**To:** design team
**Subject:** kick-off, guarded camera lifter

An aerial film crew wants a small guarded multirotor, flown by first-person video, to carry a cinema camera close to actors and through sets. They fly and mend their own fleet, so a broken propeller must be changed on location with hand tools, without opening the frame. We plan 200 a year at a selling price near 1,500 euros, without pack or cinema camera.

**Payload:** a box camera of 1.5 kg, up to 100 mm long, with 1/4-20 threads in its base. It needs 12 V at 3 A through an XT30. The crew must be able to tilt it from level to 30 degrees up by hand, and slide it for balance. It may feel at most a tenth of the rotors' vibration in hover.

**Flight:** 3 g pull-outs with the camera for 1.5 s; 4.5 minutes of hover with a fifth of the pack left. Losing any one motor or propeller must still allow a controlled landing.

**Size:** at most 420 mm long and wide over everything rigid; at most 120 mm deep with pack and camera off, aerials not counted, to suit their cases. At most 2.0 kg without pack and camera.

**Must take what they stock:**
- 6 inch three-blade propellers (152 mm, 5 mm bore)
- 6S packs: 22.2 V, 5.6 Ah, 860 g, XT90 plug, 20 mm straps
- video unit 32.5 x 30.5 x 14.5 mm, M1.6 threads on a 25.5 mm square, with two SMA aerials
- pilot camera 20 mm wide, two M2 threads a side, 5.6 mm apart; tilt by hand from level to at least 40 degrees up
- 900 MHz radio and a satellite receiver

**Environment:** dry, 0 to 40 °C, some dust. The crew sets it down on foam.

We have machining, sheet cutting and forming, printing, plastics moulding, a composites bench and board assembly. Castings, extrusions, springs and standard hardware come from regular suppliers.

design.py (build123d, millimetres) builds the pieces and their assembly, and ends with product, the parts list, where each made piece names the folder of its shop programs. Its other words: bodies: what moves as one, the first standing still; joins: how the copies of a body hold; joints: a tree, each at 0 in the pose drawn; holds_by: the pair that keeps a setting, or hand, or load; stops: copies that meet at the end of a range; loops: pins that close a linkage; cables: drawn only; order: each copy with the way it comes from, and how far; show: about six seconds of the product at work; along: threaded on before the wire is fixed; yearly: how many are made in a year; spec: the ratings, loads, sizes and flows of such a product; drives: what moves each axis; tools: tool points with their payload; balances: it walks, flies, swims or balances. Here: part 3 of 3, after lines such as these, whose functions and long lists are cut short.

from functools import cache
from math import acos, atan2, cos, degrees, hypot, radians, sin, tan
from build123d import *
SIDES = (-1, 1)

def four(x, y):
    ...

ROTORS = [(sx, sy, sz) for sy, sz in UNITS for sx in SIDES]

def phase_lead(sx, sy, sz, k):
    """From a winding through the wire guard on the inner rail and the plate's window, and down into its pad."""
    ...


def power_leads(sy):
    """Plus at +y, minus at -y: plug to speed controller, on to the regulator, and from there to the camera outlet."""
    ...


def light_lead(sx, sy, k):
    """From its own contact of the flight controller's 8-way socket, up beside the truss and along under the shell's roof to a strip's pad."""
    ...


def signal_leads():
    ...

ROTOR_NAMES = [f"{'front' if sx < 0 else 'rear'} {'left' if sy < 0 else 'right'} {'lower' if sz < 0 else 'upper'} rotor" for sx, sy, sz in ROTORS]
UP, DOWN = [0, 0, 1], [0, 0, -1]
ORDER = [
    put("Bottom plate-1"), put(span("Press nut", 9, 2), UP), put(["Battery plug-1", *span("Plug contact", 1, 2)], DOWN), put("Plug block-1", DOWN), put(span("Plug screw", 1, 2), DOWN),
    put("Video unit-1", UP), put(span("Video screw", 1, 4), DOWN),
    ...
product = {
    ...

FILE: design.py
    # Rails: pack, 22.2 V (6S), from the XT90 by two 8 AWG leads to the speed controller's planes: 53 A in hover, 110 A at the motors' rated torque.
    #   Two clamps hold it under 42 V; the motor controllers bear 45 V, and every converter on it 60 V or more.
    #   12 V 3 A, from the camera regulator to the XT30; 12 V 1 A, 5 V 1 A and 3.3 V 0.6 A, made on the flight controller; 3.3 V, made on the speed controller.
    # Current: a shunt in the pack's return tells the flight controller amperes and charge used. It holds the throttle to the plug's 90 A, and lets bursts
    #   pass up to 150,000 A2 s (275 A, which is 3 g, for 2 s; all eight peaks, 376 A, for 1 s): they warm the plug by 30 K and the leads by 11 K.
    #   It starts with a cap of 10 A, for the bench; a switch on the radio lifts the cap until the pack is unplugged.
    # Motors: each has a MOSFET bridge, a shunt and amplifier that trip at 50 A and a controller of its own on the speed controller, and three 18 AWG leads;
    #   Channels: front left M1 lower and M2 upper, rear left M3 upper and M4 lower, rear right M5 lower and M6 upper, front right M7 upper and M8 lower.
    #   Each controller stores its direction: seen from above, the odd channels turn clockwise and the even ones anticlockwise.
    # Flight controller: pack voltage, pack current and eight throttle signals by an 11-way ribbon; gyro, accelerometer and barometer are on the board.
    #   USB and the boot button come from the service socket by a six-core lead.
    # Video unit: a 12 V pair, and a serial pair with its own ground, on a 5-way plug; it feeds the pilot camera by its own cable and each aerial by a coax.
    # Satellite and radio receivers: a 5 V pair and a serial pair each, on 4-way plugs wired alike; the radio has a coax to each dipole.
    # LED strips: 5 V, two leads each, all on one 8-way plug.
    # Stop: the radio's arming switch or a lost link stops all bridges; the XT90 is the hard disconnect. The pack is no part of the craft, which has no fuse.
    # A pair, the ribbon and a coax are each drawn as one round lead
    "cables": [*[phase_lead(*rotor, k) for rotor in ROTORS for k in range(3)], *[lead for sy in SIDES for lead in power_leads(sy)], *signal_leads(),
               *[light_lead(sx, sy, k) for sx, sy in four(1, 1) for k in range(2)]],
    "order": ORDER,
    "show": [{"move": {"pilot camera tilt": -25, "deck tilt": 20}, "seconds": 1.2}, {"light": True, "seconds": 0.3},
             {"move": {name: 360 for name in ROTOR_NAMES}, "seconds": 1.2}, {"move": {name: 3600 for name in ROTOR_NAMES}, "seconds": 3, "steady": True},
             {"move": {"pilot camera tilt": 0, "deck tilt": 0}, "seconds": 1}],
    "spec": {"grams": 1866, "volts": 22.2, "mates": [["Motor plate-1", "PCD 19"], ["Bottom plate-1", "holes 30.5"], ["Bottom plate-1", "holes 25.5"]],
             "loads": [{"on": "Camera deck-1", "newtons": 45, "way": DOWN}]},  # a 1.5 kg camera at 3 g
}
